**Kick-off: motorised building-block robot**

We mould small plastic components for toy firms, on our own presses with our own tools. We now want a kit to sell ourselves: a wheeled robot figure that a child of seven or older builds by hand and then drives with a switch. Toy shops ask for a motor kit that also works with the bricks children already own.

**What it must do**
- Give the child at least 100 pieces to join, without tools. The powered part comes ready assembled.
- Drive forward, stop and reverse, at 0.2 m/s or more on a hard floor, and climb a 1 in 10 ramp.
- Move its arms as it drives.
- Survive a child holding the wheels, pushing it along while switched off, or leaning on it with 30 N.

**What it must fit**
- Two AA cells, up to 14.5 mm diameter by 50.5 mm; rating 3 V, 1 W.
- Standard bricks: 8 mm pitch, studs 4.8 mm diameter by 1.8 mm, height 9.6 mm.
- The shops' display bay: 240 mm high, 125 mm wide, 170 mm deep, with the arms in any position.
- At most 220 g with cells.

**Safety and service**
- EN 71-1 and EN IEC 62115. The cells are reached only with a tool, the screw stays with its cover, and a cell put in backwards does no harm.
- Cells are changed without taking the frame apart.

**Business**
- 50,000 kits a year. Works cost at most 6 euros without cells, with tools written off over three years. Tool count matters as much as piece price.

We have moulding presses from 25 to 250 t, a toolroom, printing, assembly and packing lines. Our usual suppliers do pressings, springs, turned and die-cast parts, electronics, textiles, foam and print.

## Design

**What the numbers ask for**

At 220 g the robot weighs 2.2 N. A 1 in 10 ramp takes 0.22 N, and I allow 5% of the weight, 0.11 N, for rolling. The harder case for the structure is the leaning child: 30 N plus the weight, all on the front wheels, is 16 N a wheel.

A hundred pieces at 6 euros means few shapes used many times. A body of stacked bricks would reach the count, but its shape is blocky and arms and wheels need special parts anyway. I choose an open frame of rods snapped into flat slotted connectors, with bricks for the hat and nose. The child gets 114 pieces in 27 shapes. One five-socket fan serves as shoulder, neck, knee, head and hand, and one single-socket connector serves as bearing, rod cap and nose hinge.

**The cells set the grid**

Two AA cells side by side, with the shells round them, make a unit 31.1 mm wide where the thick rods pass. A 6.2 mm rod on each side and 0.1 mm of air put the two side frames 37.5 mm apart. I take that as the grid: the hubs that a rod joins stand 37.5 or 75 mm apart, or 53.03 mm on the diagonal, or half that diagonal, and sockets stand every 45 degrees.

One rod size would save tools, but the wheel axle rules it out. The tyre's middle is 24 mm outside the connector that carries the axle, so 16 N bends it with 385 N mm. A solid 3.8 mm rod would see 71 MPa, about the yield of acetal. The 6.2 mm axle, fluted to a cross of 2.8 mm ribs, sees about 21 MPa (section modulus 18 mm³). So there are 6.2 mm rods round the axle and 3.8 mm rods elsewhere, with step rods between the two.

Rods and connectors are acetal, which springs and slides well. A rod snaps in sideways: its necked end drops between two locking ribs, and jaws set 0.2 mm closer than the rod grip it. Rods are moulded lying down, parted lengthwise, and flutes keep the sections thin. The connectors need no slides, because their jaws spring off the tool. The large connector's throat is 5.6 mm for that reason.

**Drive**

A 130-size 3 V motor is small and cheap. Laid crosswise it needs 37 mm over shaft and terminals, and the unit has 28.6 mm inside. It therefore stands upright in front of the cells, shaft down, and a worm turns the drive through a right angle. Worm to 18 teeth, 14 to 26 and 16 to 44 make 92 to 1.

At 9,000 rpm the axle turns at 98 rpm, which on 47 mm tyres is 0.24 m/s. With 0.6 mN m from the motor and an estimated 40% efficiency, the axle has 22 mN m. The ramp needs 0.33 N × 23.5 mm = 7.8 mN m. Stalled, the axle gets 74 mN m. The most loaded teeth are then those of the 16-tooth pinion: the worm wheel's 17 mN m × 26/14 = 32 mN m, at 4 mm radius, is 8 N, and over 3.6 mm of face that gives about 15 MPa. Acetal and nylon alternate along the train, so no gear runs against its own material. The two compound gears turn on 2 mm steel pins.

A worm will hardly run backwards, so pushing the robot would load the teeth. I put a clip between axle and wheel on each side. Its two jaws sit in the axle's flutes and have to lift 0.37 mm to slip, at an estimated 40 mN m. If the child holds one wheel, that clip clicks. If both are held, the motor may stall at about 1.3 A, and a resettable fuse with 0.5 A hold opens.

**Arms without a second motor**

A link from wheel to arm would jam when a child holds the arm. Instead each arm hangs freely and its lower end rests on the drive clip, whose nose is a cam. The arm's end is 2.9 mm in radius and swings 37.5 mm below the shoulder. The clip's surface lies between 4.5 and 12.05 mm from the axle, so the arm rocks about 12 degrees once a wheel turn. The child can also lift it by hand. The arm runs between frame and wheel, 1.8 mm clear of the tyre, which keeps the width down.

**Standing up**

A swivelling castor would flip round at each reversal and steer the robot off its line. Two small free wheels on a tail axle that doesn't swivel are enough, and they are round connectors of the same rod system. The tail axle stands 64 mm behind the drive axle, and the frame leans back 21 degrees. That puts the cells' middle about 28 mm behind the drive axle.

If a sudden reversal lifts the tail, two stub rods, which point forward and down from the axle's connectors, catch the robot. Its whole weight acts about 17 mm behind the axle and 38 mm above it, so once tipped past 24 degrees it wouldn't fall back. Stubs ending 27 mm from the axle would touch the floor only after 29 degrees. Mine end 37.5 mm out and touch after 10, and at the foot of the ramp they clear the slope by 2.3 mm. To go on over them, the weight would have to rise 13.4 mm in all, which takes 25 mJ. The robot's speed brings 5.5 mJ, and the 80 mN m at which both clips slip brings 14 mJ over the 10 degrees, together about 20 mJ.

**The motor unit**

The two ABS shells part down the middle. Everything in them is drawn square to the seam, so neither mould needs a slide. Four pegs on each flank carry the large connector; only one small rib on each peg grips.

A small board under the cells carries the contacts, fuse, two-pole slide switch and motor socket. The fuse is specified, but isn't in the model yet and has to be added. The board's crossed tracks reverse the motor. Two leads run up behind the motor, held by two clips. Ribs beside the plus contacts let a cell's pip through but hold a flat end about half a millimetre off, so a reversed cell makes no circuit. The lid hooks in at the rear and closes with an M2 screw, waisted so that it hangs in the lid's own thread when undone.

**Building and service**

At the factory, motor and board are soldered, plugged together and tried first. They go into the right shell with pins, gears, grease and nut; the left shell closes over them with five screws. The child builds each side frame flat with its spacers, puts the right one on the pegs, adds the tail axle and closes with the left one. Wheels, head, hat and arms follow. To change cells, the hat lifts off its two pins and the nose slides aside on its crossbar to clear the screw.

**Check against the brief**

- Pieces: met, 114 joined by hand.
- Forward, stop, reverse: forward and stop are met by the switch's positions; reverse is met on paper, as the stub rods catch the robot when it has tipped 10 degrees; to be tested.
- Speed: met on paper, 0.24 m/s; to be confirmed with part-used cells.
- Ramp: met for torque, 7.8 of 22 mN m; tyre grip to be tested.
- Moving arms: met, about 12 degrees.
- Held or pushed wheels: to be tested, as the slip torque is an estimate.
- Leaning child: the axle holds, at 21 MPa, or 43 MPa if one wheel takes the whole load; the wheels and the snapped frame are to be tested. The frame is in doubt: 30 N only 0.3 mm out of a connector's plane makes the 9 N mm that levers a rod out. The load's path through head and frame has to be worked out before release, and the jaws must hold deeper if they take that moment.
- Cells and bricks: met; each 14.5 by 50.5 mm cell has 14.6 mm of width and, with its spring, 53.7 mm of length, and the bricks keep the standard 8 mm pitch, 4.8 by 1.8 mm studs and 9.6 mm height.
- Rating: 3 V met. Running current is estimated at 0.25 A, or 0.75 W; to be measured.
- Bay: met. It is 214 mm high, 112 mm wide and 138 mm deep with the arms forward, or 147 mm with one forward and one back.
- Mass: met by estimate, 190 g with cells.
- Safety: tool-only access, captive screw and reversed cells are met by design; both standards are to be tested.
- Cell change: to be tested. The hat has to come off, and the lid has to be drawn out under the crossbar, which lies only 8.9 mm above it.
- Cost: not costed, so the 6 euros aren't shown. Piece prices, bought parts, assembly and the tools for 35 moulded shapes, spread over 150,000 kits, have to be summed before release. The repeated shapes, slide-free shells, single motor and lack of a controller help to keep the cost down.

Some weak spots stay open. A rod levers out of its connector's plane at only 4 to 9 N mm by estimate, so a sideways knock takes the antenna off; that is also how the child takes the kit apart. The 40% efficiency depends on the grease. A sudden reversal may lift the tail: to hold down even the stall torque of 74 mN m, the weight of 190 g would have to act 40 mm behind the axle, and it acts nearer. The stub rods then catch the robot, but with 20 of 25 mJ used up, and the slip torque is an estimate. That needs a test too; if the robot goes over, the drive clips must be made to slip sooner. A child who leans on the tipped robot also loads the stubs' sockets, so the leaning test has to include that.

design.py (build123d, millimetres) builds the pieces and their assembly, and ends with product, the parts list, where each made piece names the folder of its shop programs. Its other words: bodies: what moves as one, the first standing still; joins: how the copies of a body hold; joints: a tree, each at 0 in the pose drawn; holds_by: the pair that keeps a setting, or hand, or load; stops: copies that meet at the end of a range; couples: gears, screws, belts and cables; followers: pushed along until they touch; rolls: how it runs on the floor; springs: their two ends; cables: drawn only; order: each copy with the way it comes from, and how far; show: about six seconds of the product at work; along: threaded on before the wire is fixed; yearly: how many are made in a year; spec: the ratings, loads, sizes and flows of such a product; turn: leaves its place by turning; drives: what moves each axis. Part 1 of 3:

FILE: design.py
"""A snap-together rod and brick robot round one battery motor unit."""
import functools
import math
from types import SimpleNamespace

from build123d import *


# Frame coordinates: x to the front, y to the left, z up the uprights, origin in the middle of the wheel axle.

# ---- Rod system: two sizes on one grid
GRID = 37.5  # hub to hub
DIAGONAL = GRID * math.sqrt(2)
SOCKET_STEP = 45  # degrees from socket to socket
LEAD_IN = 15  # slope of the jaws' faces
END_PLAY = 0.05  # rod end to socket floor
SMALL = SimpleNamespace(rod=3.8, neck=2.4, flange=0.9, groove=1.8, plain=5.2, rib=1.4, edge=0.2, floor=6.15, reach=11.3, relief=0.15, throat=3.2, half=2.9, web=0.85, hole=4.0)
LARGE = SimpleNamespace(rod=6.2, neck=4.0, flange=1.4, groove=3.0, plain=8.4, rib=2.2, edge=0.3, floor=10.1, reach=18.75, relief=0.85, throat=5.6, half=4.65, web=1.3, hole=6.4)  # its throat is wider, so that the jaws strip off the mould
ROUND = SimpleNamespace(**vars(SMALL) | dict(relief=0.5, throat=3.32))  # the round connector has lower lips, as a closed ring strips less easily
TAIL_WHEEL_R = SMALL.reach - 0.4  # the round connector's tips pass under the strut's spacers with the play of both eyes taken up
SEAT = SMALL.floor + END_PLAY  # hub to the end of a small rod
LARGE_SEAT = LARGE.floor + END_PLAY
SHORT_ROD, MEDIUM_ROD, LONG_ROD, TAIL_ROD = (span - 2 * SEAT for span in (DIAGONAL / 2, GRID, DIAGONAL, 2 * GRID))
STUB_ROD = GRID - LARGE_SEAT  # its free end catches the robot when it tips forward, and clears the foot of a 1 in 10 ramp
AXLE_ROD = 90
AXLE = SimpleNamespace(rod=LARGE.rod, rib=2.8, journal=8.6, neck=5.6, neck_l=0.6, flank=30)  # a journal for each rim, and behind it a neck for the rim's beads
SHORT_STEP, LONG_STEP = GRID - SEAT - LARGE_SEAT, DIAGONAL - SEAT - LARGE_SEAT
SHORT_STEP_THICK, LONG_STEP_THICK, STEP_CONE = 12.4, 21, 1.8
STEP_FLUTES = 5.4  # the flutes start nearer the thick end, or it would sink
SPACER_D, SPACER_BORE, LONG_SPACER, SHORT_SPACER = 5.8, 3.9, 7.4, 5.6
WASHER_D, WASHER = 9.4, 3.05
PRESS, TIGHT = 0.04, 0.09  # interference of studs, pins and shafts, and across the ribs of the shells' pegs
GRIP = 0.2  # jaws and slit sockets stand this much closer than what they hold
JAW_CLOSE = 0.06  # a jaw leans in by this from root to tip, so that sprung open it bears along its whole groove
TYRE_STRETCH, EYE_STRETCH = 0.45, 0.2  # of the tyres on their seats, a side
DRAFT, SKIN_DRAFT = 0.6, 1

# ---- Bricks (8 mm building-brick standard)
PITCH, BRICK_H, STUD_D, STUD_H, BRICK_PLAY, BRICK_ROOF = 8, 9.6, 4.8, 1.8, 0.2, 1.3
COLLAR_D, COLLAR_H = 5.6, 2.5
SPLIT_L, SPLIT_W, SPLIT_ROOT = 9.4, 1.6, 2.4
WING_LIFT, WING_LIP, WING_TIP = 2.1, 2.1, 3  # underside above the block's; lip and tip heights
WING_SPAN, WING_FLAT = 48.5, 18  # length; how far its top runs level
WING_FRONT, WING_SWEEP, WING_SLOPE = 13.5, 120, 8.5  # front edge from the stud row; its radius; width of the sloping face
WING_WALL = 1.3
WING_NOTCHES, WING_NOTCH_W, WING_NOTCH_DEEP = (24.5, 33, 41.5), 4.4, 0.7
WING_GROOVES, WING_GROOVE_FROM, WING_GROOVE_DEEP = (-2.2, 0, 2.2), 27, 0.4
HAT_SOCKET_DEEP, STUD_ROOT = 3.4, 1.5  # the stud pin's socket and slit

# ---- Wheels and eyes
TYRE_R, TYRE_W, TYRE_SHOULDER = 23.5, 20.4, 2
TYRE_WALL, RIM_RIDGE = 2.5, 0.8
TREAD_GROOVES, TREAD_BLOCKS = (-3.2, -1.2, 1.2, 3.2), 15
RIM_R, RIM_W, RIM_WALL, RIM_MID = 19.2, 19.8, 1.3, 10
SPOKES, SPOKE_ROOT, SPOKE_TIP, SPOKE_THICK = 6, 6.6, 4.0, 2.8
HUB_R, HUB_FACE, SPOKE_END = 5.6, 10.8, 17.4  # dished face: radius of its middle, heights of the middle and of the spokes' ends
PEG_D, PEG_L, PEG_OFFSET, PEG_SLIT = 3.6, 6.5, 9, 1.6  # the drive clip's peg
HUB_PROUD, HUB_PLAY, HUB_SLIT = 1.5, 0.1, 1  # the hub holds the tyre off the arm; it is slit into two cheeks and two fingers
FINGER_ARC, FINGER_ROOT = 80, 7  # degrees between a finger's slits, and the height at which they end
CHEEK_WEB, CHEEK_WEB_GAP, CHEEK_WEB_FROM = 1.1, 3.2, 3.4  # two webs tie each cheek to a socket of the peg
CLIP_THICK, CLIP_HALF, CLIP_JAW, CLIP_NOSE = 6, 4.5, 5.5, 3.05
CLIP_ROOM, CLIP_POCKET, CLIP_SWEEP = 3.3, 6.9, 5.6  # half width and end of its pocket, and the length over which that rounds off
CLIP_RIB_R, CLIP_PRELOAD = 3.2, 0.07
EYE_R, EYE_W, EYE_BORE, EYE_BLOCKS, EYE_TREAD = 12.15, 14, 16.6, 18, 0.6
EYE_BACK, EYE_HUB_BACK, EYE_DOME_EDGE, EYE_DOME_TOP = 13.4, 11.45, 25.2, 27  # from the head fan's hub

# ---- Motor unit, outside
WALL = 1.5
DRUM_R, DRUM_HALF, BAND_R, BAND_HALF = 18.3, 14, 18.55, 4.6
SEAM_R, SEAM_HALF, SOFT_EDGE = 18.7, 1.2, 0.7  # the narrow band along the seam; edge radius of drum and bump
PAD_R, PEG_TOP = 9.6, 21.5  # seat and pegs for the large connectors
PEG_PLAY, PEG_RIB_R = 0.08, 1.2  # a side; the rib on each peg
BOX_BACK, BOX_FRONT, BOX_TOP, BOX_HALF, BOX_CORNER = -25.7, 5.5, 77.5, 15.8, 4
BOX_HEEL, BOX_TOE = 3, (-13, -12.5)  # the box's underside runs from its back down to the drum
WAIST, WAIST_HALF = 24.5, 15.55  # below this the box makes room for the thick rods
BROW = 1  # front of the box above the chest
RIB_PITCH, RIB_COUNT, RIB_FIRST, RIB_GROOVE_R, RIB_DEEP = 2.7, 19, 25.9, 1, 0.3
CHEST_FRONT, CHEST_LOW, CHEST_TOP, CHEST_EDGE = 19.5, 33.5, 70.5, 2.5
CHEST_R, CHEST_ARC, CHEST_FLAT, CHEST_CORNER = 24, 27, 0.4, 5.5
TONGUE_AT, TONGUE_R, TONGUE_BLEND = 6, 7.2, 2
BUMP_AT, BUMP_R, BUMP_HALF = (11, 20.5), 8, 10.3
DINT_Y, DINT_D, DINT_DEEP = 5.5, 2, 0.15  # on the bump's front
NECK_FRONT, NECK_HALF, NECK_SCREW = 14.2, 7.5, (11.4, 30.9)
CHEEK_HALF, CHEEK_FRONT, CHEEK_AT, CHEEK_R = 12.6, 7, (5.5, 14.5), 6.4
STEP_HALF, STEP_OUTLINE = 11.3, [(0, 5), (14.3, 5), (16.2, 14.8), (8, 21.6), (7.6, 36), (0, 36)]
KEEL_HALF, KEEL_OUTLINE = 3.9, [(12, 4), (17.6, 4), (17.6, 14.8), (12, 14.8)]
WORM_TUBE_AT, WORM_TUBE_R = 12.6, 3.8
LABEL_LOW, LABEL_TOP, LABEL_THICK, LABEL_BACK = 33.8, 61.6, 0.2, 5.8
LID_BACK, LID_HALF, LID_PLAY, LID_CORNER = -22, 14.65, 0.2, 1.5
DECK = BOX_TOP - WALL
LID_SCREW, LID_SCREW_SEAT = 4.5, BOX_TOP - 1.8
HOOK_HALF, HOOK_REACH, HOOK_THICK = 4, 1.5, 1.1
NUT_TOP = 70.6
LID_SCREW_D, LID_SCREW_L, LID_THREAD, LID_WAIST = 2, 8, 3.2, 1.4  # captive: it is screwed through an M2 thread in the lid, and then hangs in it by its waist
SIGN, SIGN_LINE, SIGN_H = 3, 0.8, 0.3  # the + and - that show which way the cells go in

# ---- Motor unit, inside
CELL_D, CELL_L, CELL_AT = 14.6, 50.3, -11.3  # bay for AA cells (IEC LR6)
CELL_Y = CELL_D / 2 - 0.03
BAY_BACK, BAY_FRONT, BAY_FLOOR, RIB = CELL_AT - 7.4, CELL_AT + 7.4, 21, 1.2
STRIP, STRIP_R = 0.3, 1.2  # contact strip and its bend radius
BRIDGE_L, BRIDGE_W, DIMPLE_D, DIMPLE_H, STAKE_D, STAKE_Y = 24, 8, 2.2, 0.7, 1.6, 2  # a dimple meets a plus pip or centres a spring
STAKE_HEAD_D, STAKE_HEAD_H = 2.6, 0.4
CELL_TOP, CELL_FOOT = DECK - STRIP - DIMPLE_H, BAY_FLOOR + STRIP + DIMPLE_H  # the left cell's pip, which points up, and the right cell's, which points down
GUARD, GUARD_PROUD = 4.2, 0.5  # ribs beside the plus contacts let a pip through and keep a flat minus end off
PLATE_W, PLATE_HEEL, PLATE_TOE = 7.6, -17.6, -5  # contact plate
PILOT_D, PILOT_AT = 1.6, -7.2  # for the die
TAB_W, TAB_SLOT, TAB_AT = 1.2, 0.8, -14  # its solder tab
SPRING_D, SPRING_WIRE, SPRING_COILS, SPRING_FREE = 4.5, 0.4, 3, 6
SPRING_L = CELL_TOP - CELL_L - BAY_FLOOR - STRIP
MOTOR_AT, MOTOR_FACE = 9.4, CHEST_LOW + WALL + 0.1
MOTOR_D, MOTOR_FLATS, MOTOR_L, MOTOR_CAP, MOTOR_TABS = 20.1, 15.1, 25, 5, 3  # size 130
MOTOR_SHAFT, MOTOR_SHAFT_L, MOTOR_BOSS, MOTOR_BOSS_H, MOTOR_TAB_Y = 2, 9, 6.1, 1.6, 6.6
KNURL, KNURL_FROM = 0.025, 4  # on the motor's shaft
CRADLES, CRADLE_BACK = (41, 51), 0.4
MODULE, PRESSURE_ANGLE, BACKLASH = 0.5, 20, 0.1
WORM_D, WORM_HUB, WORM_FROM, WORM_TO = 5, 2.2, 6, 14.6  # pitch diameter; from the motor's face
WHEEL_TEETH, FIRST_PINION, MIDDLE_TEETH, SECOND_PINION, OUTPUT_TEETH = 18, 14, 26, 16, 44
MIDDLE_ANGLE = 75  # the middle gear's pin, from the front
GEAR_FROM, GEAR_TO, GEAR_HUB_D, GEAR_PIN, GEAR_BORE = -3, 9.4, 4.2, 2, 2.2
WHEEL_FACE, FIRST_PINION_TO, MIDDLE_FACE, OUTPUT_FACE = (-1.2, 1.2), 5.2, (2.3, 5), (5.7, 9.3)
PIN_FROM, PIN_L = -7, 20
JOURNAL_D, SLEEVE_D, KEY_FROM, OUTPUT_WEB, OUTPUT_WEB_R = 8.4, 10.2, 2.5, 1.8, 9
GATE_ROOM, GATE_WELL_W = 0.6, 1.4  # for the stub that a pin gate leaves on a gear's hub
RUN = 0.2  # play of moulded running fits
BOARD_TOP, BOARD_THICK, BOARD_HALF, BOARD_FRONT, BOARD_CORNER = 17.4, 1.2, 14.1, -5.2, 1  # it lies under the cells, parts downward
BOARD_LIP, TAIL = 1.2, 1.2  # its grooves in the shells; how far pins and tabs stand through it
SWITCH_L, SWITCH_W, SWITCH_H, SWITCH_TRAVEL = 12.7, 11.4, 6.4, 2.5
SWITCH_BASE, SWITCH_LEVER, SWITCH_PIN_PITCH, SWITCH_ROW = -16.3, (2, 1.5, 4), 4.7, 2.4
SWITCH_PINS = (SWITCH_BASE + 2.5, SWITCH_BASE + 6.3)  # where the two poles' pins meet the board
SOCKET_AT, SOCKET_PITCH, SOCKET_L, SOCKET_W, SOCKET_H, SOCKET_BACK = (-11.9, -9.9), 2.5, 6, 7.5, 4.2, 0.7  # JST EH, side entry
PLUG_L, PLUG_W, PLUG_H, PLUG_OUT = 6.5, 6.1, 3, 1.7  # JST EH
LEAD_D, LEAD_CLIPS = 1, (28, 45)  # the motor's leads, 26 AWG, and the heights of their clips
SLIDER_L, SLIDER_W, SLIDER_THICK, KNOB, KNOB_H, OVERTRAVEL = 15.6, 5.6, 1, 4, 4, 0.3
SCREW_D, SCREW_PILOT, SCREW_BOSS, SCREW_WELL = 2.2, 1.7, 4.6, 4.6
BACK_SCREWS, BACK_SCREW_L, BACK_SEAT = [(14.6, 66), (-22.1, 70.6), (-17.6, 0.4)], 9.5, 3  # from the left
DRUM_SCREW_R, DRUM_SCREW_ANGLE, DRUM_SCREW_L, DRUM_SEAT = 14.6, 26, 16, 11.3  # from the right
DOWELS, DOWEL_D = [(-22, 46), (-3, -15.4)], 2  # locate the shells

# ---- Pose
TRACK = GRID / 2  # the side frames' middle planes
ARM_ANGLE, NOSE_ANGLE = 15.5, -11
NOSE_PLAY = TRACK - SMALL.reach - SMALL.rod / 2  # it slides on the crossbar as far as the end connectors
ARM_RANGE, NOSE_RANGE = (-50, 167), (0, 59)

FRONT, LEFT, UP = Vector(1, 0, 0), Vector(0, 1, 0), Vector(0, 0, 1)
LOW = (Align.CENTER, Align.CENTER, Align.MIN)


def polar(radius, degrees):
    return radius * math.cos(math.radians(degrees)), radius * math.sin(math.radians(degrees))


def heading(degrees):
    """A direction in the side frame's plane, from the front upward."""
    return FRONT.rotate(Axis.Y, -degrees)


def slope(depth, degrees=DRAFT):
    return depth * math.tan(math.radians(degrees))


def outline(points):
    """A polygon as it stands, whichever way its points run."""
    turn = sum(a[0] * b[1] - a[1] * b[0] for a, b in zip(points, [*points[1:], points[0]]))
    return Face(Wire.make_polygon(points if turn > 0 else points[::-1]))


def span(x0, x1, y0, y1):
    return outline([(x0, y0), (x1, y0), (x1, y1), (x0, y1)])


# ================================================================ rods and connectors

def groove_radius(size):
    deep = (size.rod - size.neck) / 2
    return (size.groove ** 2 / 4 + deep ** 2) / (2 * deep)


def turned_rod(foot, steps, head, length):
    """Rod blank along z: a flanged, necked end of size foot, the steps (radius, z), and an end of size head or a plain one."""
    with BuildPart() as rod:
        with BuildSketch(Plane.XZ):
            with BuildLine():
                r, z = foot.rod / 2, foot.flange
                Polyline((0, length), (0, 0), (r - foot.edge, 0), (r, foot.edge), (r, z))
                ThreePointArc((r, z), (foot.neck / 2, z + foot.groove / 2), (r, z + foot.groove))
                if head:
                    top, z_top = head.rod / 2, length - head.flange
                    Polyline((r, z + foot.groove), *steps, (top, z_top - head.groove))
                    ThreePointArc((top, z_top - head.groove), (head.neck / 2, z_top - head.groove / 2), (top, z_top))
                    Polyline((top, z_top), (top, length - head.edge), (top - head.edge, length), (0, length))
                else:
                    Polyline((r, z + foot.groove), *steps, (0, length))
            make_face()
        revolve(axis=Axis.Z)
    return rod.part


def flutes(size, start, end):
    """The four flutes that leave a cross of ribs."""
    with BuildPart() as cut:
        with BuildSketch(Plane.XY.offset(start)):
            with GridLocations(size.rib + size.rod, size.rib + size.rod, 2, 2):
                Rectangle(size.rod, size.rod)
        extrude(amount=end - start)
    return cut.part


def small_rod(length):
    with BuildPart() as rod:
        add(turned_rod(SMALL, [], SMALL, length))
        add(flutes(SMALL, SMALL.plain, length - SMALL.plain), mode=Mode.SUBTRACT)
    return rod.part


def make_short_rod():
    return small_rod(SHORT_ROD)


def make_medium_rod():
    return small_rod(MEDIUM_ROD)


def make_long_rod():
    return small_rod(LONG_ROD)


def make_tail_axle():
    return small_rod(TAIL_ROD)


def make_stub_rod():
    with BuildPart() as rod:
        add(turned_rod(LARGE, [], LARGE, STUB_ROD))
        add(flutes(LARGE, STEP_FLUTES, STUB_ROD - STEP_FLUTES), mode=Mode.SUBTRACT)
    return rod.part


def axle_neck():
    """The neck behind a journal of the axle: (radius, distance from the axle's end)."""
    r, neck = AXLE.rod / 2, AXLE.neck / 2
    ramp = (r - neck) / slope(1, AXLE.flank)
    return [(r, AXLE.journal), (neck, AXLE.journal + ramp), (neck, AXLE.journal + ramp + AXLE.neck_l), (r, AXLE.journal + 2 * ramp + AXLE.neck_l)]


def make_wheel_axle():
    end = [(0, 0), (AXLE.neck / 2 - 0.1, 0), (AXLE.rod / 2, 0.7), *axle_neck()]
    with BuildPart() as rod:
        add(turned(end + [(r, AXLE_ROD - z) for r, z in end[::-1]]))
        add(flutes(AXLE, -1, AXLE_ROD + 1), mode=Mode.SUBTRACT)  # they run out, so the rod passes the output gear's key
    return rod.part


def step_blank(thick, length):
    return turned_rod(LARGE, [(LARGE.rod / 2, thick), (SMALL.rod / 2, thick + STEP_CONE)], SMALL, length)


def make_short_step_rod():
    with BuildPart() as rod:
        add(step_blank(SHORT_STEP_THICK, SHORT_STEP))
        add(flutes(LARGE, STEP_FLUTES, SHORT_STEP_THICK - 0.9), mode=Mode.SUBTRACT)
    return rod.part


def make_long_step_rod():
    with BuildPart() as rod:
        add(step_blank(LONG_STEP_THICK, LONG_STEP))
        add(flutes(LARGE, STEP_FLUTES, LONG_STEP_THICK - 0.9), mode=Mode.SUBTRACT)
        add(flutes(SMALL, LONG_STEP_THICK + STEP_CONE + 0.5, LONG_STEP - SMALL.plain), mode=Mode.SUBTRACT)
    return rod.part


def window(size, before, after):
    """The opening between hub and socket; before, after: whether a neighbouring socket shares a spoke."""
    far, lean = size.floor - size.web, math.radians(SOCKET_STEP / 2)
    apex = size.web / 2 / math.sin(lean)
    sides = [[(apex, 0), (far, (far - apex) * math.tan(lean))] if shared else [(apex, size.half - size.web), (far, size.half - size.web)] for shared in (before, after)]
    points = [(x, -y) for x, y in sides[0]] + sides[1][::-1]
    with BuildSketch() as opening:
        add(outline(points[:-1] if before and after else points))
        Circle(size.half, mode=Mode.SUBTRACT)
        fillet(opening.vertices().group_by(Axis.X)[-1], size.edge + 0.1)
    return opening.sketch


def jaw_start(size):
    """Where the lips begin: just past the rod's neck."""
    return size.floor + END_PLAY + size.flange + size.groove + size.relief


def socket_gap(size):
    """Plan of one socket along x: pocket for the flange, two locking ribs, throat."""
    rib_at, rib_r = size.floor + END_PLAY + size.flange + size.groove / 2, groove_radius(size)
    with BuildSketch() as gap:
        add(span(size.floor, rib_at, -size.rod / 2 - END_PLAY, size.rod / 2 + END_PLAY))
        fillet(gap.vertices().group_by(Axis.X)[0], size.edge + 0.1)
        add(span(rib_at, jaw_start(size), -size.rod / 2, size.rod / 2))
        add(span(rib_at, size.reach + 1, JAW_CLOSE - size.throat / 2, size.throat / 2 - JAW_CLOSE))
        with Locations((rib_at, size.neck / 2 + rib_r), (rib_at, -size.neck / 2 - rib_r)):
            Circle(rib_r - END_PLAY, mode=Mode.SUBTRACT)
    return gap.sketch


def lip_height(size):
    """How far above and below the middle the lips lie that hold a rod in its groove."""
    return math.sqrt((size.rod - GRIP) ** 2 - size.throat ** 2) / 2


def jaw_groove(size):
    """What is taken from a socket's jaws: one unbroken groove in each, and the lead-ins from both faces."""
    edge, face, length = lip_height(size), size.rod / 2 + 0.1, size.reach - jaw_start(size)
    lip, seat = (size.throat + JAW_CLOSE) / 2, (size.rod - GRIP + JAW_CLOSE) / 2
    mouth = lip + slope(face - edge, LEAD_IN)
    with BuildPart() as cut:
        with BuildSketch(Plane.YZ.offset(jaw_start(size))):
            with BuildLine():
                ThreePointArc((lip, -edge), (seat, 0), (lip, edge))
                Polyline((lip, edge), (mouth, face), (1, face), (1, -face), (mouth, -face), (lip, -edge))
            make_face()
        extrude(amount=length + 0.5, dir=Vector(length, -JAW_CLOSE, 0).normalized())
        mirror(about=Plane.XZ)
    return cut.part


def connector(size, sockets):
    """A flat connector about z with sockets at 0, 45, 90 ... degrees; it is as thick as its rods."""
    angles, closed = [k * SOCKET_STEP for k in range(sockets)], sockets * SOCKET_STEP == 360
    tip = size.web / 2
    with BuildPart() as part:
        with BuildSketch():
            Circle(size.half)
            for angle in angles:
                add(outline([(0, -size.half), (size.reach - 4 * tip, -size.half), (size.reach, 0.4 * tip - size.half),
                             (size.reach, size.half - 0.4 * tip), (size.reach - 4 * tip, size.half), (0, size.half)]), rotation=angle)
            for angle in angles:
                add(socket_gap(size), rotation=angle, mode=Mode.SUBTRACT)
                add(window(size, closed or angle > 0, closed or angle < angles[-1]), rotation=angle, mode=Mode.SUBTRACT)
        extrude(amount=size.rod / 2, both=True)
        with PolarLocations(0, sockets, angular_range=sockets * SOCKET_STEP):
            add(jaw_groove(size), mode=Mode.SUBTRACT)
        add(bore(size.hole / 2, -size.rod / 2, size.rod / 2, size.edge), mode=Mode.SUBTRACT)
    return part.part


def bore(radius, start, end, lead, drafted=False):
    """A hole along z with a lead-in at both ends; if drafted, it widens both ways from its middle."""
    mouth, waist = radius + drafted * slope((end - start) / 2), [(radius, (start + end) / 2)] * drafted
    return turned([(0, start), (mouth + lead, start), (mouth, start + lead), *waist, (mouth, end - lead), (mouth + lead, end), (0, end)])


def turned(points):
    """A solid of revolution about z from (radius, z) points."""
    with BuildPart() as solid:
        with BuildSketch(Plane.XZ):
            add(outline(points))
        revolve(axis=Axis.Z)
    return solid.part


def make_one_way():
    return connector(SMALL, 1)


def make_two_way():
    return connector(SMALL, 2)


def make_fan():
    return connector(SMALL, 5)


def make_tail_wheel():
    with BuildPart() as wheel:
        add(connector(ROUND, 8))
        Cylinder(TAIL_WHEEL_R, SMALL.rod + 1, mode=Mode.INTERSECT)  # the jaws' tips lie on one circle
    return wheel.part


def make_large_connector():
    return connector(LARGE, 8)


def sleeve(inside, outside, length):
    """A spacer, drafted both ways from its middle."""
    r = outside / 2
    with BuildPart() as part:
        add(turned([(0, 0), (r - 0.15, 0), (r - slope(length / 2), 0.15), (r, length / 2), (r - slope(length / 2), length - 0.15), (r - 0.15, length), (0, length)]))
        add(bore(inside / 2, 0, length, 0.1), mode=Mode.SUBTRACT)
    return part.part


def make_long_spacer():
    return sleeve(SPACER_BORE, SPACER_D, LONG_SPACER)


def make_short_spacer():
    return sleeve(SPACER_BORE, SPACER_D, SHORT_SPACER)


def make_axle_washer():
    return sleeve(LARGE.hole, WASHER_D, WASHER)


# ================================================================ bricks, hat and their pins

JAW_DEPTH = SMALL.reach - SEAT + END_PLAY  # a pin's rod end, up to its collar
COLLAR_TOP = JAW_DEPTH + COLLAR_H


def brick_pin(shank, root):
    """A rod end, a collar, and a shank of a stud's size that is slit down to root above the collar."""
    end = COLLAR_TOP + shank
    with BuildPart() as pin:
        add(turned_rod(SMALL, [(SMALL.rod / 2, JAW_DEPTH), (COLLAR_D / 2, JAW_DEPTH), (COLLAR_D / 2, COLLAR_TOP), (STUD_D / 2, COLLAR_TOP),
                               (STUD_D / 2, end - 0.3), (STUD_D / 2 - 0.3, end)], None, end))
        with BuildSketch(Plane.XZ):
            with Locations((0, COLLAR_TOP + root + shank / 2)):
                SlotOverall(shank, SPLIT_W, rotation=90)
        extrude(amount=STUD_D, both=True, mode=Mode.SUBTRACT)
    return pin.part


def make_split_pin():
    return brick_pin(SPLIT_L, SPLIT_ROOT)


def make_stud_pin():
    return brick_pin(WING_LIFT + HAT_SOCKET_DEEP, STUD_ROOT)


def stud():
    return turned([(0, -0.1), (STUD_D / 2, -0.1), (STUD_D / 2, STUD_H - 0.2), (STUD_D / 2 - 0.2, STUD_H), (0, STUD_H)])


def brick_room(across, along):
    """The hollow of a brick: its walls grip the studs of the one below."""
    with BuildPart() as room:
        with BuildSketch():
            Rectangle((across - 1) * PITCH + STUD_D - PRESS, (along - 1) * PITCH + STUD_D - PRESS)
        extrude(amount=BRICK_H - BRICK_ROOF, taper=DRAFT)
    return room.part


def brick(along):
    tube_r, high = PITCH / math.sqrt(2) - STUD_D / 2 + PRESS / 2, BRICK_H - BRICK_ROOF
    with BuildPart() as part:
        with BuildSketch():
            RectangleRounded(2 * PITCH - BRICK_PLAY, along * PITCH - BRICK_PLAY, 0.6)
        extrude(amount=BRICK_H, taper=DRAFT)
        fillet(part.faces().sort_by(Axis.Z)[-1].edges(), 0.35)
        add(brick_room(2, along), mode=Mode.SUBTRACT)
        with GridLocations(0, PITCH, 1, along - 1):
            Cone(tube_r, tube_r + slope(high), high, align=LOW)
            add(bore(STUD_D / 2 - PRESS, 0, BRICK_H, 0.2, True), mode=Mode.SUBTRACT)
        with Locations((0, 0, BRICK_H)):
            with GridLocations(PITCH, PITCH, 2, along):
                add(stud())
    return part.part


def make_square_brick():
    return brick(2)


def make_long_brick():
    return brick(4)


def wing_top(drop=0.0, level=WING_FLAT, more=0.0):
    """All below the wing's top, seen from the front: level, then an arc down to the tip."""
    top, tip = BRICK_H - drop, WING_LIFT + WING_TIP - drop - more
    with BuildPart() as under:
        with BuildSketch(Plane.YZ):
            with BuildLine():
                Polyline((WING_SPAN + 0.5, tip), (WING_SPAN + 0.5, -1), (-1, -1), (-1, top), (level, top))
                TangentArc((level, top), (WING_SPAN + 0.5, tip), tangent=(1, 0))
            make_face()
        extrude(amount=2 * PITCH, both=True)
    return under.part


def wing(inset=0.0):
    """The left wing's body, origin under its stud row at the hat's middle; with inset, its hollow."""
    centre, lip = WING_FRONT - WING_SWEEP, WING_LIFT + WING_LIP - inset
    edge, foot = WING_SWEEP - inset, WING_LIFT - inset
    with BuildPart() as body:
        with BuildSketch(Plane.XY.offset(foot)):
            add(span(-PITCH / 2 + BRICK_PLAY / 2 + inset + 0.1, 2 * PITCH, BRICK_PLAY / 2 + inset + 0.1, WING_SPAN - inset))
        extrude(amount=BRICK_H, taper=DRAFT)
        add(wing_top(inset), mode=Mode.INTERSECT)
        with BuildSketch(Plane.XZ) as section:
            with BuildLine():
                crest, back = (centre + edge - WING_SLOPE + inset, BRICK_H + 0.2 - inset), centre + edge - 2 * WING_SLOPE
                Polyline(crest, (back, crest[1]), (back, -1), (centre + edge, -1), (centre + edge, lip + 0.4 * inset))
                RadiusArc(crest, (centre + edge, lip + 0.4 * inset), 1.4 * WING_SLOPE)
            make_face()
        add(Solid.revolve(section.sketch.face(), 30, Axis((centre, 0, 0), (0, 0, 1))), mode=Mode.INTERSECT)
    return body.part


def wing_notches(wall=0.0):
    """The notches for studs in the wing's lip, or the wall behind them."""
    with BuildPart() as notches:
        for y in WING_NOTCHES:
            turn = math.degrees(math.asin(y / WING_SWEEP))
            with Locations(Location((WING_FRONT - WING_SWEEP + polar(WING_SWEEP, turn)[0], y, WING_LIFT), (0, 0, turn))):
                Box(2 * (WING_NOTCH_DEEP + wall), WING_NOTCH_W + 2 * wall, 2 * BRICK_H)
    return notches.part


def make_left_wedge():
    pin_r, high, socket = PITCH / 2 - STUD_D / 2 + PRESS / 2, BRICK_H - BRICK_ROOF, (PITCH, TRACK)
    block = span((BRICK_PLAY - PITCH) / 2, (PITCH - BRICK_PLAY) / 2, BRICK_PLAY / 2, 3 * PITCH - BRICK_PLAY / 2)  # 1 x 3 studs
    with BuildPart() as wedge:
        add(wing())
        with BuildPart(mode=Mode.SUBTRACT):  # the hollow, drafted away from the block
            add(wing(WING_WALL) - wing_notches(1))
            with BuildSketch(Plane.XY.offset(WING_LIFT - WING_WALL)):
                add(block)
            extrude(amount=BRICK_H, taper=-DRAFT, mode=Mode.SUBTRACT)
        for x in WING_GROOVES:
            add((Pos(x, WING_GROOVE_FROM, 0) * Box(1, WING_SPAN, 2 * BRICK_H, align=(Align.CENTER, Align.MIN, Align.MIN), mode=Mode.PRIVATE))
                - wing_top(0, WING_FLAT, WING_GROOVE_DEEP), mode=Mode.SUBTRACT)
        with BuildPart(mode=Mode.ADD):  # socket for the stud pin, which springs shut in its taper
            with Locations((*socket, WING_LIFT)):
                Cylinder(STUD_D / 2 + 1, BRICK_H, align=LOW)
            add(wing(WING_WALL / 2), mode=Mode.INTERSECT)
        with Locations(socket):
            add(turned([(0, WING_LIFT - 1), (STUD_D / 2 + 0.2, WING_LIFT - 1), (STUD_D / 2 + 0.2, WING_LIFT), (STUD_D / 2, WING_LIFT + 0.2),
                        ((STUD_D - GRIP) / 2, WING_LIFT + HAT_SOCKET_DEEP - 0.5), ((STUD_D - GRIP) / 2, WING_LIFT + HAT_SOCKET_DEEP), (0, WING_LIFT + HAT_SOCKET_DEEP)]), mode=Mode.SUBTRACT)
        add(wing_notches(), mode=Mode.SUBTRACT)
        extrude(block, BRICK_H, taper=DRAFT)
        with Locations((0, 1.5 * PITCH)):
            add(brick_room(1, 3), mode=Mode.SUBTRACT)
            with GridLocations(0, PITCH, 1, 2):
                Cone(pin_r, pin_r + slope(high), high, align=LOW)
        with Locations((0, 1.5 * PITCH, BRICK_H)):
            with GridLocations(0, PITCH, 1, 3):
                add(stud())
    return wedge.part


def make_right_wedge():
    with BuildPart() as wedge:
        add(make_left_wedge())
        mirror(about=Plane.XZ, mode=Mode.REPLACE)
    return wedge.part


# ================================================================ wheels and eyes

CLIP_FROM = TRACK + LARGE.rod / 2 + 2 * WASHER + 2 * RUN
RIM_FROM = CLIP_FROM + CLIP_THICK + END_PLAY + HUB_PROUD
AXLE_END = AXLE_ROD / 2 - RIM_FROM  # in the rim
RIDGE_HALF = TYRE_W / 2 - TYRE_WALL


def dish(drop):
    """Heights of the rim's dished face, lowered by drop: (radius, z) at the hub and at the barrel."""
    return (HUB_R, HUB_FACE - drop), (RIM_R - 0.6, SPOKE_END - drop)


def make_rim():
    inner, waist = RIM_R - RIM_WALL, SPOKE_END - SPOKE_THICK / 2
    ridge, foot, head = RIM_R + RIM_RIDGE, RIM_MID - RIDGE_HALF, RIM_MID + RIDGE_HALF
    with BuildPart() as rim:
        add(turned([(0, HUB_FACE), *dish(0), *dish(SPOKE_THICK)[::-1], (0, HUB_FACE - SPOKE_THICK)]))
        with BuildSketch():
            with PolarLocations(0, SPOKES):
                add(outline([(0, -SPOKE_ROOT / 2 - 0.6), (RIM_R, -SPOKE_TIP / 2), (RIM_R, SPOKE_TIP / 2), (0, SPOKE_ROOT / 2 + 0.6)]))
        extrude(amount=RIM_W, mode=Mode.INTERSECT)
        with BuildPart(mode=Mode.SUBTRACT):  # a groove along each spoke
            with BuildSketch():
                with PolarLocations((HUB_R + inner) / 2 + 0.2, SPOKES):
                    SlotOverall(inner - HUB_R - 2.4, 1.7)
            extrude(amount=RIM_W)
            add(turned([(0, 0), (0, HUB_FACE - 0.9), *dish(0.9), (RIM_R, 0)]), mode=Mode.SUBTRACT)
        flank, seat = ridge - slope(RIDGE_HALF, 2), RIM_R - slope(foot, SKIN_DRAFT)
        add(turned([(inner + slope(waist, SKIN_DRAFT), 0), (RIM_R - 0.15, 0), (seat, 0.3), (RIM_R, foot), (flank, foot), (ridge, RIM_MID),
                    (flank, head), (RIM_R, head), (seat, RIM_W - 0.3), (RIM_R - 0.15, RIM_W), (inner + 0.15, RIM_W), (inner, waist)]))  # barrel, with a ridge between the tyre's beads
        add(turned([(0, -HUB_PROUD), (LARGE.half - slope(HUB_PROUD, SKIN_DRAFT), -HUB_PROUD), (LARGE.half + slope(HUB_FACE, SKIN_DRAFT), HUB_FACE - 1), (0, HUB_FACE - 1)]))  # hub
        add(turned([(0, HUB_FACE - 1), (4.6, HUB_FACE - 1), (4.6, HUB_FACE + 0.3), (4.3, HUB_FACE + 0.6), (2.9, HUB_FACE + 0.6), (2.7, HUB_FACE + 0.2),
                    (1.9, HUB_FACE + 0.2), (1.7, HUB_FACE + 0.6), (0, HUB_FACE + 0.6)]))  # hub cap with its ring
        tip, floor = (AXLE.rod + HUB_PLAY) / 2, AXLE_END + END_PLAY
        r = tip + slope(HUB_PROUD + floor)
        (_, catch), (crest, crest_from), (_, crest_to), (_, mouth) = [(radius, AXLE_END - z) for radius, z in axle_neck()]
        ramp = (r - AXLE.rod / 2) / slope(1, AXLE.flank)
        add(turned([(0, -HUB_PROUD), (r + 0.3, -HUB_PROUD), (r, mouth - ramp), (tip, floor), (0, floor)]),
            mode=Mode.SUBTRACT)  # a running fit on the journal, so the clip can slip
        bead = outline([(r, mouth - ramp), (crest, crest_to), (crest, crest_from), (r, catch + ramp), (r + 0.5, crest_from)])
        with PolarLocations(0, 2, start_angle=90 - FINGER_ARC / 2):  # a bead on each finger snaps into the axle's neck
            add(Solid.revolve(Plane.XZ * bead, FINGER_ARC, Axis.Z))
        with BuildSketch(Plane.XY.offset(-HUB_PROUD)):  # slits, which free the fingers from the cheeks that carry the wheel
            for way in (1, -1):
                Rectangle(2 * LARGE.half + 1, HUB_SLIT + 2 * slope(HUB_FACE), rotation=90 + way * FINGER_ARC / 2)
        extrude(amount=HUB_PROUD + FINGER_ROOT, taper=DRAFT, mode=Mode.SUBTRACT)
        with BuildPart():  # sockets for the drive clip's peg, slit so that they spring round it, and the cheeks' webs
            r, deep = (PEG_D - GRIP) / 2, PEG_L + 2
            with PolarLocations(PEG_OFFSET, 2):
                Cone(r + 1.1, r + 1.1 + slope(RIM_W, SKIN_DRAFT), RIM_W, align=LOW)
            with BuildSketch():
                with GridLocations(PEG_OFFSET + CHEEK_WEB_FROM, CHEEK_WEB_GAP + CHEEK_WEB, 2, 2):
                    Rectangle(PEG_OFFSET - CHEEK_WEB_FROM, CHEEK_WEB)
            extrude(amount=RIM_W, taper=-DRAFT)
            add(turned([(0, 0), (0, HUB_FACE - 1), *dish(1), (RIM_R, 0)]), mode=Mode.INTERSECT)
        with PolarLocations(PEG_OFFSET, 2):
            add(turned([(0, 0), (r + 0.2, 0), (r, 0.3), (r - slope(deep, SKIN_DRAFT), deep), (0, deep)]), mode=Mode.SUBTRACT)
            add(Solid.extrude_taper(span(0, PEG_D, -PEG_SLIT / 2, PEG_SLIT / 2), (0, 0, deep - 0.5), SKIN_DRAFT), mode=Mode.SUBTRACT)
    return rim.part


def make_tyre():
    half, pitch = TYRE_W / 2, 360 / TREAD_BLOCKS
    with BuildPart() as tyre:
        with BuildSketch(Plane.XZ) as section:
            add(span(RIM_R - TYRE_STRETCH, TYRE_R, -half, half))
            fillet(section.vertices().group_by(Axis.X)[-1], TYRE_SHOULDER)
            add(span(0, TYRE_R - TYRE_WALL, -RIDGE_HALF, RIDGE_HALF), mode=Mode.SUBTRACT)  # hollow between the beads
            with Locations(*[(TYRE_R, z) for z in TREAD_GROOVES]):
                Rectangle(0.6, 0.6, mode=Mode.SUBTRACT)
        revolve(axis=Axis.Z)
        for way in (1, -1):  # each shoulder: a wedge-shaped notch and two sipes to a block
            notch = outline([(-2, way * (half + 1)), (2, way * (half + 1)), (1.6, way * 7), (1.2, way * 4.6), (0.4, way * 4.6)])
            sipe = span(-0.5, 0.5, way * 6, way * (half + 1))
            for shape, deep, phase in ((notch, 1.3, 0), (sipe, 1, 0.38), (sipe, 1, 0.66)):
                with PolarLocations(0, TREAD_BLOCKS, start_angle=(phase + (way < 0) / 2) * pitch):
                    add(Solid.extrude(Plane.YZ.offset(TYRE_R - deep) * shape, (2, 0, 0)), mode=Mode.SUBTRACT)
    return tyre.part


def make_drive_clip():
    """The axle lies at the origin with a flute toward each jaw; the peg stands on the outer face, and the nose is the cam for the arm.
    When a wheel is forced, the jaws lift 0.37 and ratchet over the axle's ribs at about 40 mN m, which spares the gears."""
    mouth, brim = polar(AXLE.rod / 2, 45 + math.degrees(math.asin(AXLE.rib / AXLE.rod)))  # the edge of a flute
    body = outline([(-CLIP_JAW, -CLIP_HALF), (4, -CLIP_HALF), (PEG_OFFSET + 1, -2.8), (PEG_OFFSET + 1, 2.8), (4, CLIP_HALF), (-CLIP_JAW, CLIP_HALF)])
    gap = [(-CLIP_JAW, CLIP_ROOM + 0.3), (-3, CLIP_ROOM), (CLIP_POCKET - CLIP_SWEEP, CLIP_ROOM)]
    with BuildPart() as clip:
        with BuildSketch() as plan:
            add(body)
            with Locations((PEG_OFFSET, 0)):
                Circle(CLIP_NOSE)
            with BuildSketch(mode=Mode.SUBTRACT):  # the pocket ends in an ellipse, so the jaws thicken toward their roots and bend evenly
                with BuildLine():
                    Polyline(*[(x, -y) for x, y in gap[::-1]], *gap)
                    EllipticalCenterArc((CLIP_POCKET - CLIP_SWEEP, 0), CLIP_SWEEP, CLIP_ROOM, start_angle=-90, arc_size=180)
                make_face()
            with BuildSketch():  # locking ribs, which lie in the flutes
                y = brim + math.sqrt(CLIP_RIB_R ** 2 - mouth ** 2) - CLIP_PRELOAD
                with Locations((0, y), (0, -y)):
                    Circle(CLIP_RIB_R)
                add(body, mode=Mode.INTERSECT)
            fillet([v for v in plan.vertices() if abs(v.X + CLIP_JAW) < 0.01 and abs(abs(v.Y) - CLIP_HALF) < 0.01], 0.6)
        extrude(amount=CLIP_THICK / 2, both=True)
        top = CLIP_THICK / 2 + PEG_L
        with Locations((PEG_OFFSET, 0)):
            add(turned([(0, 0), (PEG_D / 2, 0), (PEG_D / 2, CLIP_THICK / 2), (PEG_D / 2 - slope(PEG_L, SKIN_DRAFT), top), (0, top)]))
            add(turned([(0, -CLIP_THICK / 2), (1.2, -CLIP_THICK / 2), (1.1, 1), (0, 1)]), mode=Mode.SUBTRACT)  # cored
        fillet(clip.faces().sort_by(Axis.Z)[-1].edges(), 1.3)
    return clip.part


def make_eye_tyre():
    """Two rows of blocks, half a pitch apart, about z = 0."""
    with BuildPart() as tyre:
        for way in (1, -1):
            with BuildSketch():
                Circle(EYE_R)
                with PolarLocations(EYE_R, EYE_BLOCKS, start_angle=(way > 0) * 180 / EYE_BLOCKS):
                    Rectangle(2 * EYE_TREAD, 1.9, mode=Mode.SUBTRACT)
            extrude(amount=way * EYE_W / 2)
        half = EYE_W / 2
        add(turned([(0, -half), (EYE_R - 0.9, -half), (EYE_R + 0.3, 1.6 - half), (EYE_R + 0.3, half - 1.6), (EYE_R - 0.9, half), (0, half)]), mode=Mode.INTERSECT)
        add(bore(EYE_BORE / 2 - EYE_STRETCH, -half, half, 0.4), mode=Mode.SUBTRACT)
    return tyre.part


def make_eye_hub():
    """z is measured from the head fan's hub. The hub runs on the step rod, between its shoulder and the fan's jaws."""
    r, back, cone = EYE_BORE / 2, EYE_BACK + 1.5, SEAT + SHORT_STEP - SHORT_STEP_THICK
    run, sleeve_r = LARGE.hole / 2 + 0.1, LARGE.hole / 2 + 1.1
    with BuildPart() as hub:
        with BuildSketch(Plane.XZ):
            with BuildLine():
                Polyline((run, EYE_DOME_TOP), (run - slope(EYE_DOME_TOP - cone), cone - 0.1), (SMALL.hole / 2, cone - STEP_CONE - 0.1), (SMALL.hole / 2, EYE_HUB_BACK), (SPACER_D / 2 + 0.2, EYE_HUB_BACK),
                         (sleeve_r, cone - 1), (sleeve_r + 0.15, EYE_DOME_TOP - 1.9), (r - 1.45, EYE_DOME_EDGE - 0.8), (r - 1.3, back), (r - 0.4, back),
                         (r - slope(EYE_DOME_EDGE - back), back + 0.4), (r, EYE_DOME_EDGE))  # hollow from behind
                RadiusArc((r, EYE_DOME_EDGE), (run, EYE_DOME_TOP), -14)
            make_face()
        revolve(axis=Axis.Z)
        with Locations((0, 0, EYE_DOME_TOP)):  # two notches beside the pupil
            Box(LARGE.hole + 1.6, 1, 2, mode=Mode.SUBTRACT)
    return hub.part


# ================================================================ gear train

WORM_LEAD = math.pi * MODULE
LEAD_ANGLE = math.degrees(math.atan(MODULE / WORM_D))
MIDDLE_AT = polar(MODULE * (SECOND_PINION + OUTPUT_TEETH) / 2, MIDDLE_ANGLE)
WHEEL_X = MOTOR_AT - (WORM_D + MODULE * WHEEL_TEETH) / 2
WHEEL_AT = (WHEEL_X, MIDDLE_AT[1] + math.sqrt((MODULE * (FIRST_PINION + MIDDLE_TEETH) / 2) ** 2 - (MIDDLE_AT[0] - WHEEL_X) ** 2))
RATIO = WHEEL_TEETH * MIDDLE_TEETH / FIRST_PINION * OUTPUT_TEETH / SECOND_PINION
THRUST = DRUM_HALF - WALL  # the drum's inner faces
GATED_END = WAIST_HALF - RUN - GATE_ROOM  # the output gear's left journal ends short of the large connector


def teeth(count, start, end, helix=0.0):
    """An involute gear about z, with a tooth on +x half way up; helix: the teeth's slant, right-handed."""
    pitch_r = MODULE * count / 2
    base_r, tip_r, root_r = pitch_r * math.cos(math.radians(PRESSURE_ANGLE)), pitch_r + MODULE, pitch_r - 1.25 * MODULE
    involute = lambda r: math.tan(math.acos(base_r / r)) - math.acos(base_r / r)
    half = lambda r: math.degrees((WORM_LEAD - BACKLASH) / 4 / pitch_r + involute(pitch_r) - involute(max(r, base_r)))
    low = max(base_r, root_r + 0.25 * MODULE)
    with BuildLine() as tooth:
        for side in (-1, 1):
            ThreePointArc(*[polar(r, side * half(r)) for r in (low, (low + tip_r) / 2, tip_r)])
        Line(polar(tip_r, -half(tip_r)), polar(tip_r, half(tip_r)))
        ThreePointArc(polar(low, half(low)), polar(root_r, 180 / count), polar(low, 360 / count - half(low)))  # round root
    with BuildPart() as gear:
        twist = math.degrees(slope(end - start, helix) / pitch_r)
        with BuildSketch(Plane.XY.offset(start)) as plan:
            add(Face(Wire([edge.rotate(Axis.Z, k * 360 / count - twist / 2) for k in range(count) for edge in tooth.edges()])))
        if helix:
            add(Solid.extrude_linear_with_rotation(plan.sketch.face(), (0, 0, start), (0, 0, end - start), twist))
        else:
            extrude(amount=end - start)
    return gear.part


def gear_hub(widest):
    r = GEAR_HUB_D / 2
    return turned([(0, GEAR_FROM), (r - slope(widest - GEAR_FROM), GEAR_FROM), (r, widest), (r - slope(GEAR_TO - widest), GEAR_TO), (0, GEAR_TO)])


def make_worm_wheel():
    with BuildPart() as gear:
        add(teeth(WHEEL_TEETH, *WHEEL_FACE, LEAD_ANGLE))  # slanted to the worm's lead, and narrow enough to leave its mould
        add(teeth(FIRST_PINION, WHEEL_FACE[1], FIRST_PINION_TO))
        add(gear_hub(WHEEL_FACE[1]))
        add(bore(GEAR_BORE / 2, GEAR_FROM, GEAR_TO, 0.2), mode=Mode.SUBTRACT)
        with BuildSketch(Plane.XY.offset(GEAR_TO)):  # a well keeps the gate under the face that runs on the shell's boss
            add(span(0, GEAR_HUB_D, -GATE_WELL_W / 2, GATE_WELL_W / 2))
        extrude(amount=-GATE_ROOM, mode=Mode.SUBTRACT)
    return gear.part


def make_middle_gear():
    with BuildPart() as gear:
        add(teeth(MIDDLE_TEETH, *MIDDLE_FACE))
        add(teeth(SECOND_PINION, MIDDLE_FACE[1], GEAR_TO))
        add(gear_hub(MIDDLE_FACE[1]))
        add(bore(GEAR_BORE / 2, GEAR_FROM, GEAR_TO, 0.2), mode=Mode.SUBTRACT)
    return gear.part


def make_output_gear():
    end, shoulder, mid = WAIST_HALF - RUN, THRUST - RUN, OUTPUT_FACE[1]
    r, journal, hole = SLEEVE_D / 2, JOURNAL_D / 2, (LARGE.rod + RUN) / 2
    with BuildPart() as gear:
        add(teeth(OUTPUT_TEETH, *OUTPUT_FACE))
        add(turned([(r + 0.3, OUTPUT_FACE[0]), (OUTPUT_WEB_R, OUTPUT_FACE[0]), (OUTPUT_WEB_R - 0.3, mid - OUTPUT_WEB), (r + 0.6, mid - OUTPUT_WEB)]), mode=Mode.SUBTRACT)
        add(turned([(0, -end), (journal - 0.3, -end), (journal, 0.3 - end), (journal, -shoulder), (r - slope(mid + shoulder), -shoulder), (r, mid),
                    (r - slope(shoulder - mid), shoulder), (journal, shoulder), (journal, GATED_END - 0.3), (journal - 0.15, GATED_END), (0, GATED_END)]))
        add(turned([(0, -end), (hole + slope(end + mid), -end), (hole, mid), (hole + slope(end - mid), end), (0, end)]), mode=Mode.SUBTRACT)
        with BuildSketch(Plane.XY.offset(mid)):  # four keys, which lie in the axle's flutes
            with GridLocations(AXLE.rib + RUN + AXLE.rod, AXLE.rib + RUN + AXLE.rod, 2, 2):
                Rectangle(LARGE.rod, LARGE.rod)
            Circle(journal, mode=Mode.INTERSECT)
        extrude(amount=KEY_FROM - mid, taper=DRAFT)
    return gear.part

def make_worm():
    """Single start, right hand; z from the motor's face. The groove lies on +x at z = WORM_FROM."""
    tip, root = WORM_D / 2 + MODULE, WORM_D / 2 - 1.25 * MODULE
    half = lambda r: WORM_LEAD / 4 + BACKLASH / 8 + slope(r - WORM_D / 2, PRESSURE_ANGLE)
    first = WORM_FROM - WORM_LEAD
    with BuildSketch(Plane.XZ) as gap:
        add(outline([(root, first - half(root)), (tip + 0.1, first - half(tip + 0.1)), (tip + 0.1, first + half(tip + 0.1)), (root, first + half(root))]))
    turn = Solid.sweep(gap.sketch.face(), Wire([Edge.make_helix(WORM_LEAD, WORM_LEAD, WORM_D / 2, center=(0, 0, first))]), is_frenet=True)
    with BuildPart() as worm:
        add(turned([(0, WORM_HUB), (root - 0.03, WORM_HUB), (root - 0.03, WORM_FROM), (tip, WORM_FROM + 0.6), (tip, WORM_TO - 0.6), (root - 0.1, WORM_TO), (0, WORM_TO)]))
        for k in range(math.ceil((WORM_TO - first) / WORM_LEAD) + 1):
            add(Pos(0, 0, k * WORM_LEAD) * turn, mode=Mode.SUBTRACT)
        r = (MOTOR_SHAFT - PRESS) / 2
        add(turned([(0, WORM_HUB), (r + 0.2, WORM_HUB), (r, WORM_HUB + 0.3), (r, MOTOR_SHAFT_L), (0, MOTOR_SHAFT_L)]), mode=Mode.SUBTRACT)
    return worm.part


# ================================================================ motor unit: shells, lid, label, slider, contacts

DRUM_SCREWS = [polar(DRUM_SCREW_R, way * DRUM_SCREW_ANGLE) for way in (1, -1)]
BOARD_FACE = BOARD_TOP - BOARD_THICK
SWITCH_FACE, SWITCH_AT = SWITCH_BASE - SWITCH_H, BOARD_FACE - SWITCH_W / 2
TAB_MID, TAB_L = TAB_AT - STRIP_R - STRIP / 2, BAY_FLOOR - STRIP_R - BOARD_FACE + TAIL  # where the solder tab goes through the board; its straight length
LEAD_AT = BAY_FRONT + RIB + LEAD_D / 2  # the leads lie against the bay's front wall


def from_seam(face, depth, taper=DRAFT):
    """An outline seen from the side, drawn out from the seam to the right with draft."""
    with BuildPart() as prism:
        with BuildSketch(Plane.XZ):
            add(face)
        extrude(amount=depth, taper=taper)
    return prism.part


def from_wall(face, to=0.0):
    """A rib or boss: it stands on the right wall and tapers toward the seam, ending at to from it."""
    with BuildPart() as prism:
        with BuildSketch(Plane.XZ.offset(BOX_HALF)):
            add(face)
        extrude(amount=to - BOX_HALF, taper=DRAFT)
    return prism.part


def disc(at, radius):
    return Pos(*at) * Face(Wire.make_circle(radius))


def across(at, points):
    """A round feature square to the seam, from (radius, depth to the right) points."""
    return Plane.XZ * Pos(*at) * turned(points)


def barrel(at, radius, depth, edge):
    """A drafted drum from the seam, with its outer edge rounded."""
    with BuildPart() as drum:
        add(from_seam(disc(at, radius), depth, SKIN_DRAFT))
        if edge:
            fillet(drum.edges().filter_by(GeomType.CIRCLE).sort_by(Axis.Y)[0], edge)
    return drum.part


def sign(plus):
    """A + or a -, for the cell end that belongs there."""
    with BuildSketch() as mark:
        for turn in (0, 90)[:1 + plus]:
            Rectangle(SIGN, SIGN_LINE, rotation=turn)
    return mark.sketch


def shrunk(points, inset):
    face = outline(points)
    return Face(face.outer_wire().offset_2d(-inset, kind=Kind.INTERSECTION)) if inset else face


def chest_plan(inset, back):
    """The right half of the chest, seen from above: a wide arc, a corner, a straight flank."""
    r, corner = CHEST_R - inset, CHEST_CORNER - inset
    with BuildSketch() as plan:
        with BuildLine():
            arc = JernArc((CHEST_FRONT - inset, 0), (0, -1), r, -CHEST_ARC)
            flat = Line(arc @ 1, arc @ 1 + (arc % 1) * CHEST_FLAT)
            turn = JernArc(flat @ 1, flat % 1, corner, CHEST_ARC - 90)
            Polyline(turn @ 1, (back, (turn @ 1).Y), (back, 0), arc @ 0)
        make_face()
    return plan.sketch


def box_plan(inset):
    """The right half of the battery box, seen from above."""
    back, half = BOX_BACK + inset, BOX_HALF - inset
    with BuildSketch() as plan:
        add(outline([(back, 0), (back + slope(half), -half), (BOX_FRONT + 1, -half), (BOX_FRONT + 1, 0)]))
        fillet(plan.vertices().group_by(Axis.Y)[0].sort_by(Axis.X)[0], BOX_CORNER - inset)
    return plan.sketch


@functools.cache
def unit_half(inset=0.0):
    """The right half of the motor unit as one solid; with inset, the room inside it."""
    with BuildPart() as box:
        extrude(Pos(0, 0, -DRUM_R) * box_plan(inset), BOX_TOP + DRUM_R + 1)
        top = BOX_TOP - (WALL if inset else 0)
        side = [(BOX_BACK - 2, BOX_HEEL + 2), BOX_TOE, (BOX_FRONT, 0), (BOX_FRONT, CHEST_TOP), (BROW, CHEST_TOP + 1), (BROW, top), (BOX_BACK - 2, top)]
        add(from_seam(shrunk(side, inset), BOX_HALF + 1), mode=Mode.INTERSECT)
        if not inset:
            with Locations((0, -WAIST_HALF, WAIST)):
                Box(4 * DRUM_R, 1, 4 * DRUM_R, align=(Align.CENTER, Align.MAX, Align.MAX), mode=Mode.SUBTRACT)
    with BuildPart() as chest:
        extrude(Pos(0, 0, CHEST_LOW - 1) * chest_plan(inset, BAY_FRONT), CHEST_TOP - CHEST_LOW + 2)
        add(from_seam(span(BAY_BACK, CHEST_FRONT + 2, CHEST_LOW + inset, CHEST_TOP - inset), BOX_HALF), mode=Mode.INTERSECT)
        crown = chest.faces().sort_by(Axis.Z)[-1].edges()
        fillet([e for e in crown if e.center().Y < -1 and e.center().X > BAY_FRONT + 1], CHEST_EDGE - inset)
    with BuildPart() as half:
        add(box.part)
        add(chest.part)
        add(barrel((0, 0), DRUM_R - inset, DRUM_HALF - inset, SOFT_EDGE * (not inset)))
        add(barrel(BUMP_AT, BUMP_R - inset, BUMP_HALF - inset, SOFT_EDGE * (not inset)))
        add(from_seam(disc(CHEEK_AT, CHEEK_R - inset), CHEEK_HALF - inset))
        add(from_seam(span(0, CHEEK_FRONT - inset, CHEEK_AT[1], CHEST_LOW + 3), CHEEK_HALF - inset))
        add(from_seam(shrunk(STEP_OUTLINE, inset), STEP_HALF - inset))
        add(from_seam(span(0, NECK_FRONT - inset, BUMP_AT[1], CHEST_LOW + 3), NECK_HALF - inset))
        with Locations((WORM_TUBE_AT, 0, BUMP_AT[1])):
            Cylinder(WORM_TUBE_R - inset, CHEST_LOW + 3 - BUMP_AT[1], align=LOW)
        if not inset:
            add(from_seam(disc((0, 0), BAND_R), BAND_HALF, SKIN_DRAFT))
            add(from_seam(disc((0, 0), SEAM_R), SEAM_HALF, SKIN_DRAFT))
            add(from_seam(outline(KEEL_OUTLINE), KEEL_HALF))
            add(plinth())
            with Locations(Plane((BUMP_AT[0] + BUMP_R - slope(DINT_Y, SKIN_DRAFT) - DINT_DEEP, -DINT_Y, BUMP_AT[1]), z_dir=FRONT)):
                Cone(DINT_D / 2, DINT_D / 2 + 1, 0.5, align=LOW, mode=Mode.SUBTRACT)
        else:
            extrude(Pos(0, 0, CHEST_TOP - 3) * tongue_plan(BROW - 3, inset), DECK - CHEST_TOP + 3 - inset)
        split(bisect_by=Plane.XZ, keep=Keep.TOP)
    return half.part


def tongue_plan(back, inset=0.0):
    """The round nose of the lid and of the plinth under it."""
    with BuildSketch() as plan:
        with Locations((TONGUE_AT, 0)):
            Circle(TONGUE_R - inset)
        add(span(back, TONGUE_AT, inset - TONGUE_R, TONGUE_R - inset))
    return plan.sketch


def plinth():
    """Under the lid's nose; it blends into the brow and, by a cove, into the top of the chest."""
    with BuildPart() as part:
        with BuildSketch(Plane.XY.offset(CHEST_TOP - 1)) as plan:
            add(tongue_plan(BROW - 1))
            add(span(BROW - 1, BROW - 0.2, -TONGUE_R - 2 * TONGUE_BLEND, TONGUE_R + 2 * TONGUE_BLEND))
            fillet([v for v in plan.vertices() if abs(v.X - BROW + 0.2) < 0.01 and abs(v.Y) < TONGUE_R + 0.01], TONGUE_BLEND)
        extrude(amount=DECK - CHEST_TOP + 1)
        foot, toe = CHEST_TOP - 0.2, TONGUE_R - 0.1 + TONGUE_BLEND
        with BuildSketch(Plane.YZ.offset(TONGUE_AT)) as cove:
            add(span(-toe, 1 - TONGUE_R, foot - 0.5, foot + TONGUE_BLEND))
            add(disc((-toe, foot + TONGUE_BLEND), TONGUE_BLEND), mode=Mode.SUBTRACT)
        extrude(amount=BROW - 0.5 - TONGUE_AT)
        revolve(cove.sketch.face(), Axis((TONGUE_AT, 0, 0), UP), 100)
    return part.part


def screw_well(at, seat):
    return across(at, [(0, seat), (SCREW_WELL / 2 - slope(BOX_HALF - seat) / 2, seat), (SCREW_WELL / 2 + slope(BOX_HALF - seat) / 2 + 0.02, BOX_HALF + 1), (0, BOX_HALF + 1)])


def screw_seats(left):
    """Where the screws' heads bear in this shell: (place, depth from the seam, how far the screw passes the seam)."""
    places, length, seat = (BACK_SCREWS, BACK_SCREW_L, BACK_SEAT) if left else (DRUM_SCREWS, DRUM_SCREW_L, DRUM_SEAT)
    return [(at, seat, length - seat) for at in places]


def screw_wells(left):
    """(place, depth from the seam) of this shell's wells; the drum has them on both faces."""
    return [(at, seat) for at, seat, _ in (screw_seats(True) if left else []) + screw_seats(False)]


def moulded_head(at, seat):
    """A screw's head as part of the shell, where the worm or another screw leaves no room for a shank"""
    with BuildPart() as head:
        add(turned([(0, -0.2), (1.5, -0.2), (1.45, 0.7), (1, 1.4), (0, 1.4)]))
        with BuildSketch(Plane.XY.offset(1.4)):
            for turn in (0, 90):
                Rectangle(1.7, 0.5, rotation=turn)
        extrude(amount=-0.5, mode=Mode.SUBTRACT)
    return Plane.XZ * Pos(*at, seat) * head.part


def seam_room(x0, x1, z0, z1, depth):
    """A room that opens at the seam and has these sizes at its far end."""
    more = slope(depth)
    return from_seam(span(x0 - more, x1 + more, z0 - more, z1 + more), depth)


def lid_recess(more=0.0):
    with BuildPart() as room:
        add(seam_room(LID_BACK - more, CHEST_FRONT, DECK - more, BOX_TOP + 1, LID_HALF + more))
        fillet(room.faces().sort_by(Axis.Y)[0].edges().sort_by(Axis.X)[0], LID_CORNER + LID_PLAY + more)
    return room.part


def slider_slot(more=0.0):
    half = KNOB / 2 + RUN + more
    return seam_room(BOX_BACK - 1, BOX_BACK + WALL + 0.3, SWITCH_AT - half, SWITCH_AT + half, KNOB / 2 + SWITCH_TRAVEL + OVERTRAVEL + more)


def peg_plan():
    """A peg along x, with play all round in a window of the large connector."""
    apex = (LARGE.web / 2 + PEG_PLAY) / math.sin(math.radians(SOCKET_STEP / 2))
    side = [(x, slope(x - apex, SOCKET_STEP / 2)) for x in (LARGE.half + PEG_PLAY, LARGE.floor - LARGE.web - PEG_PLAY)]
    with BuildSketch() as plan:
        add(outline(side + [(x, -y) for x, y in side[::-1]]))
        fillet(plan.vertices(), 0.8)
    return plan.sketch
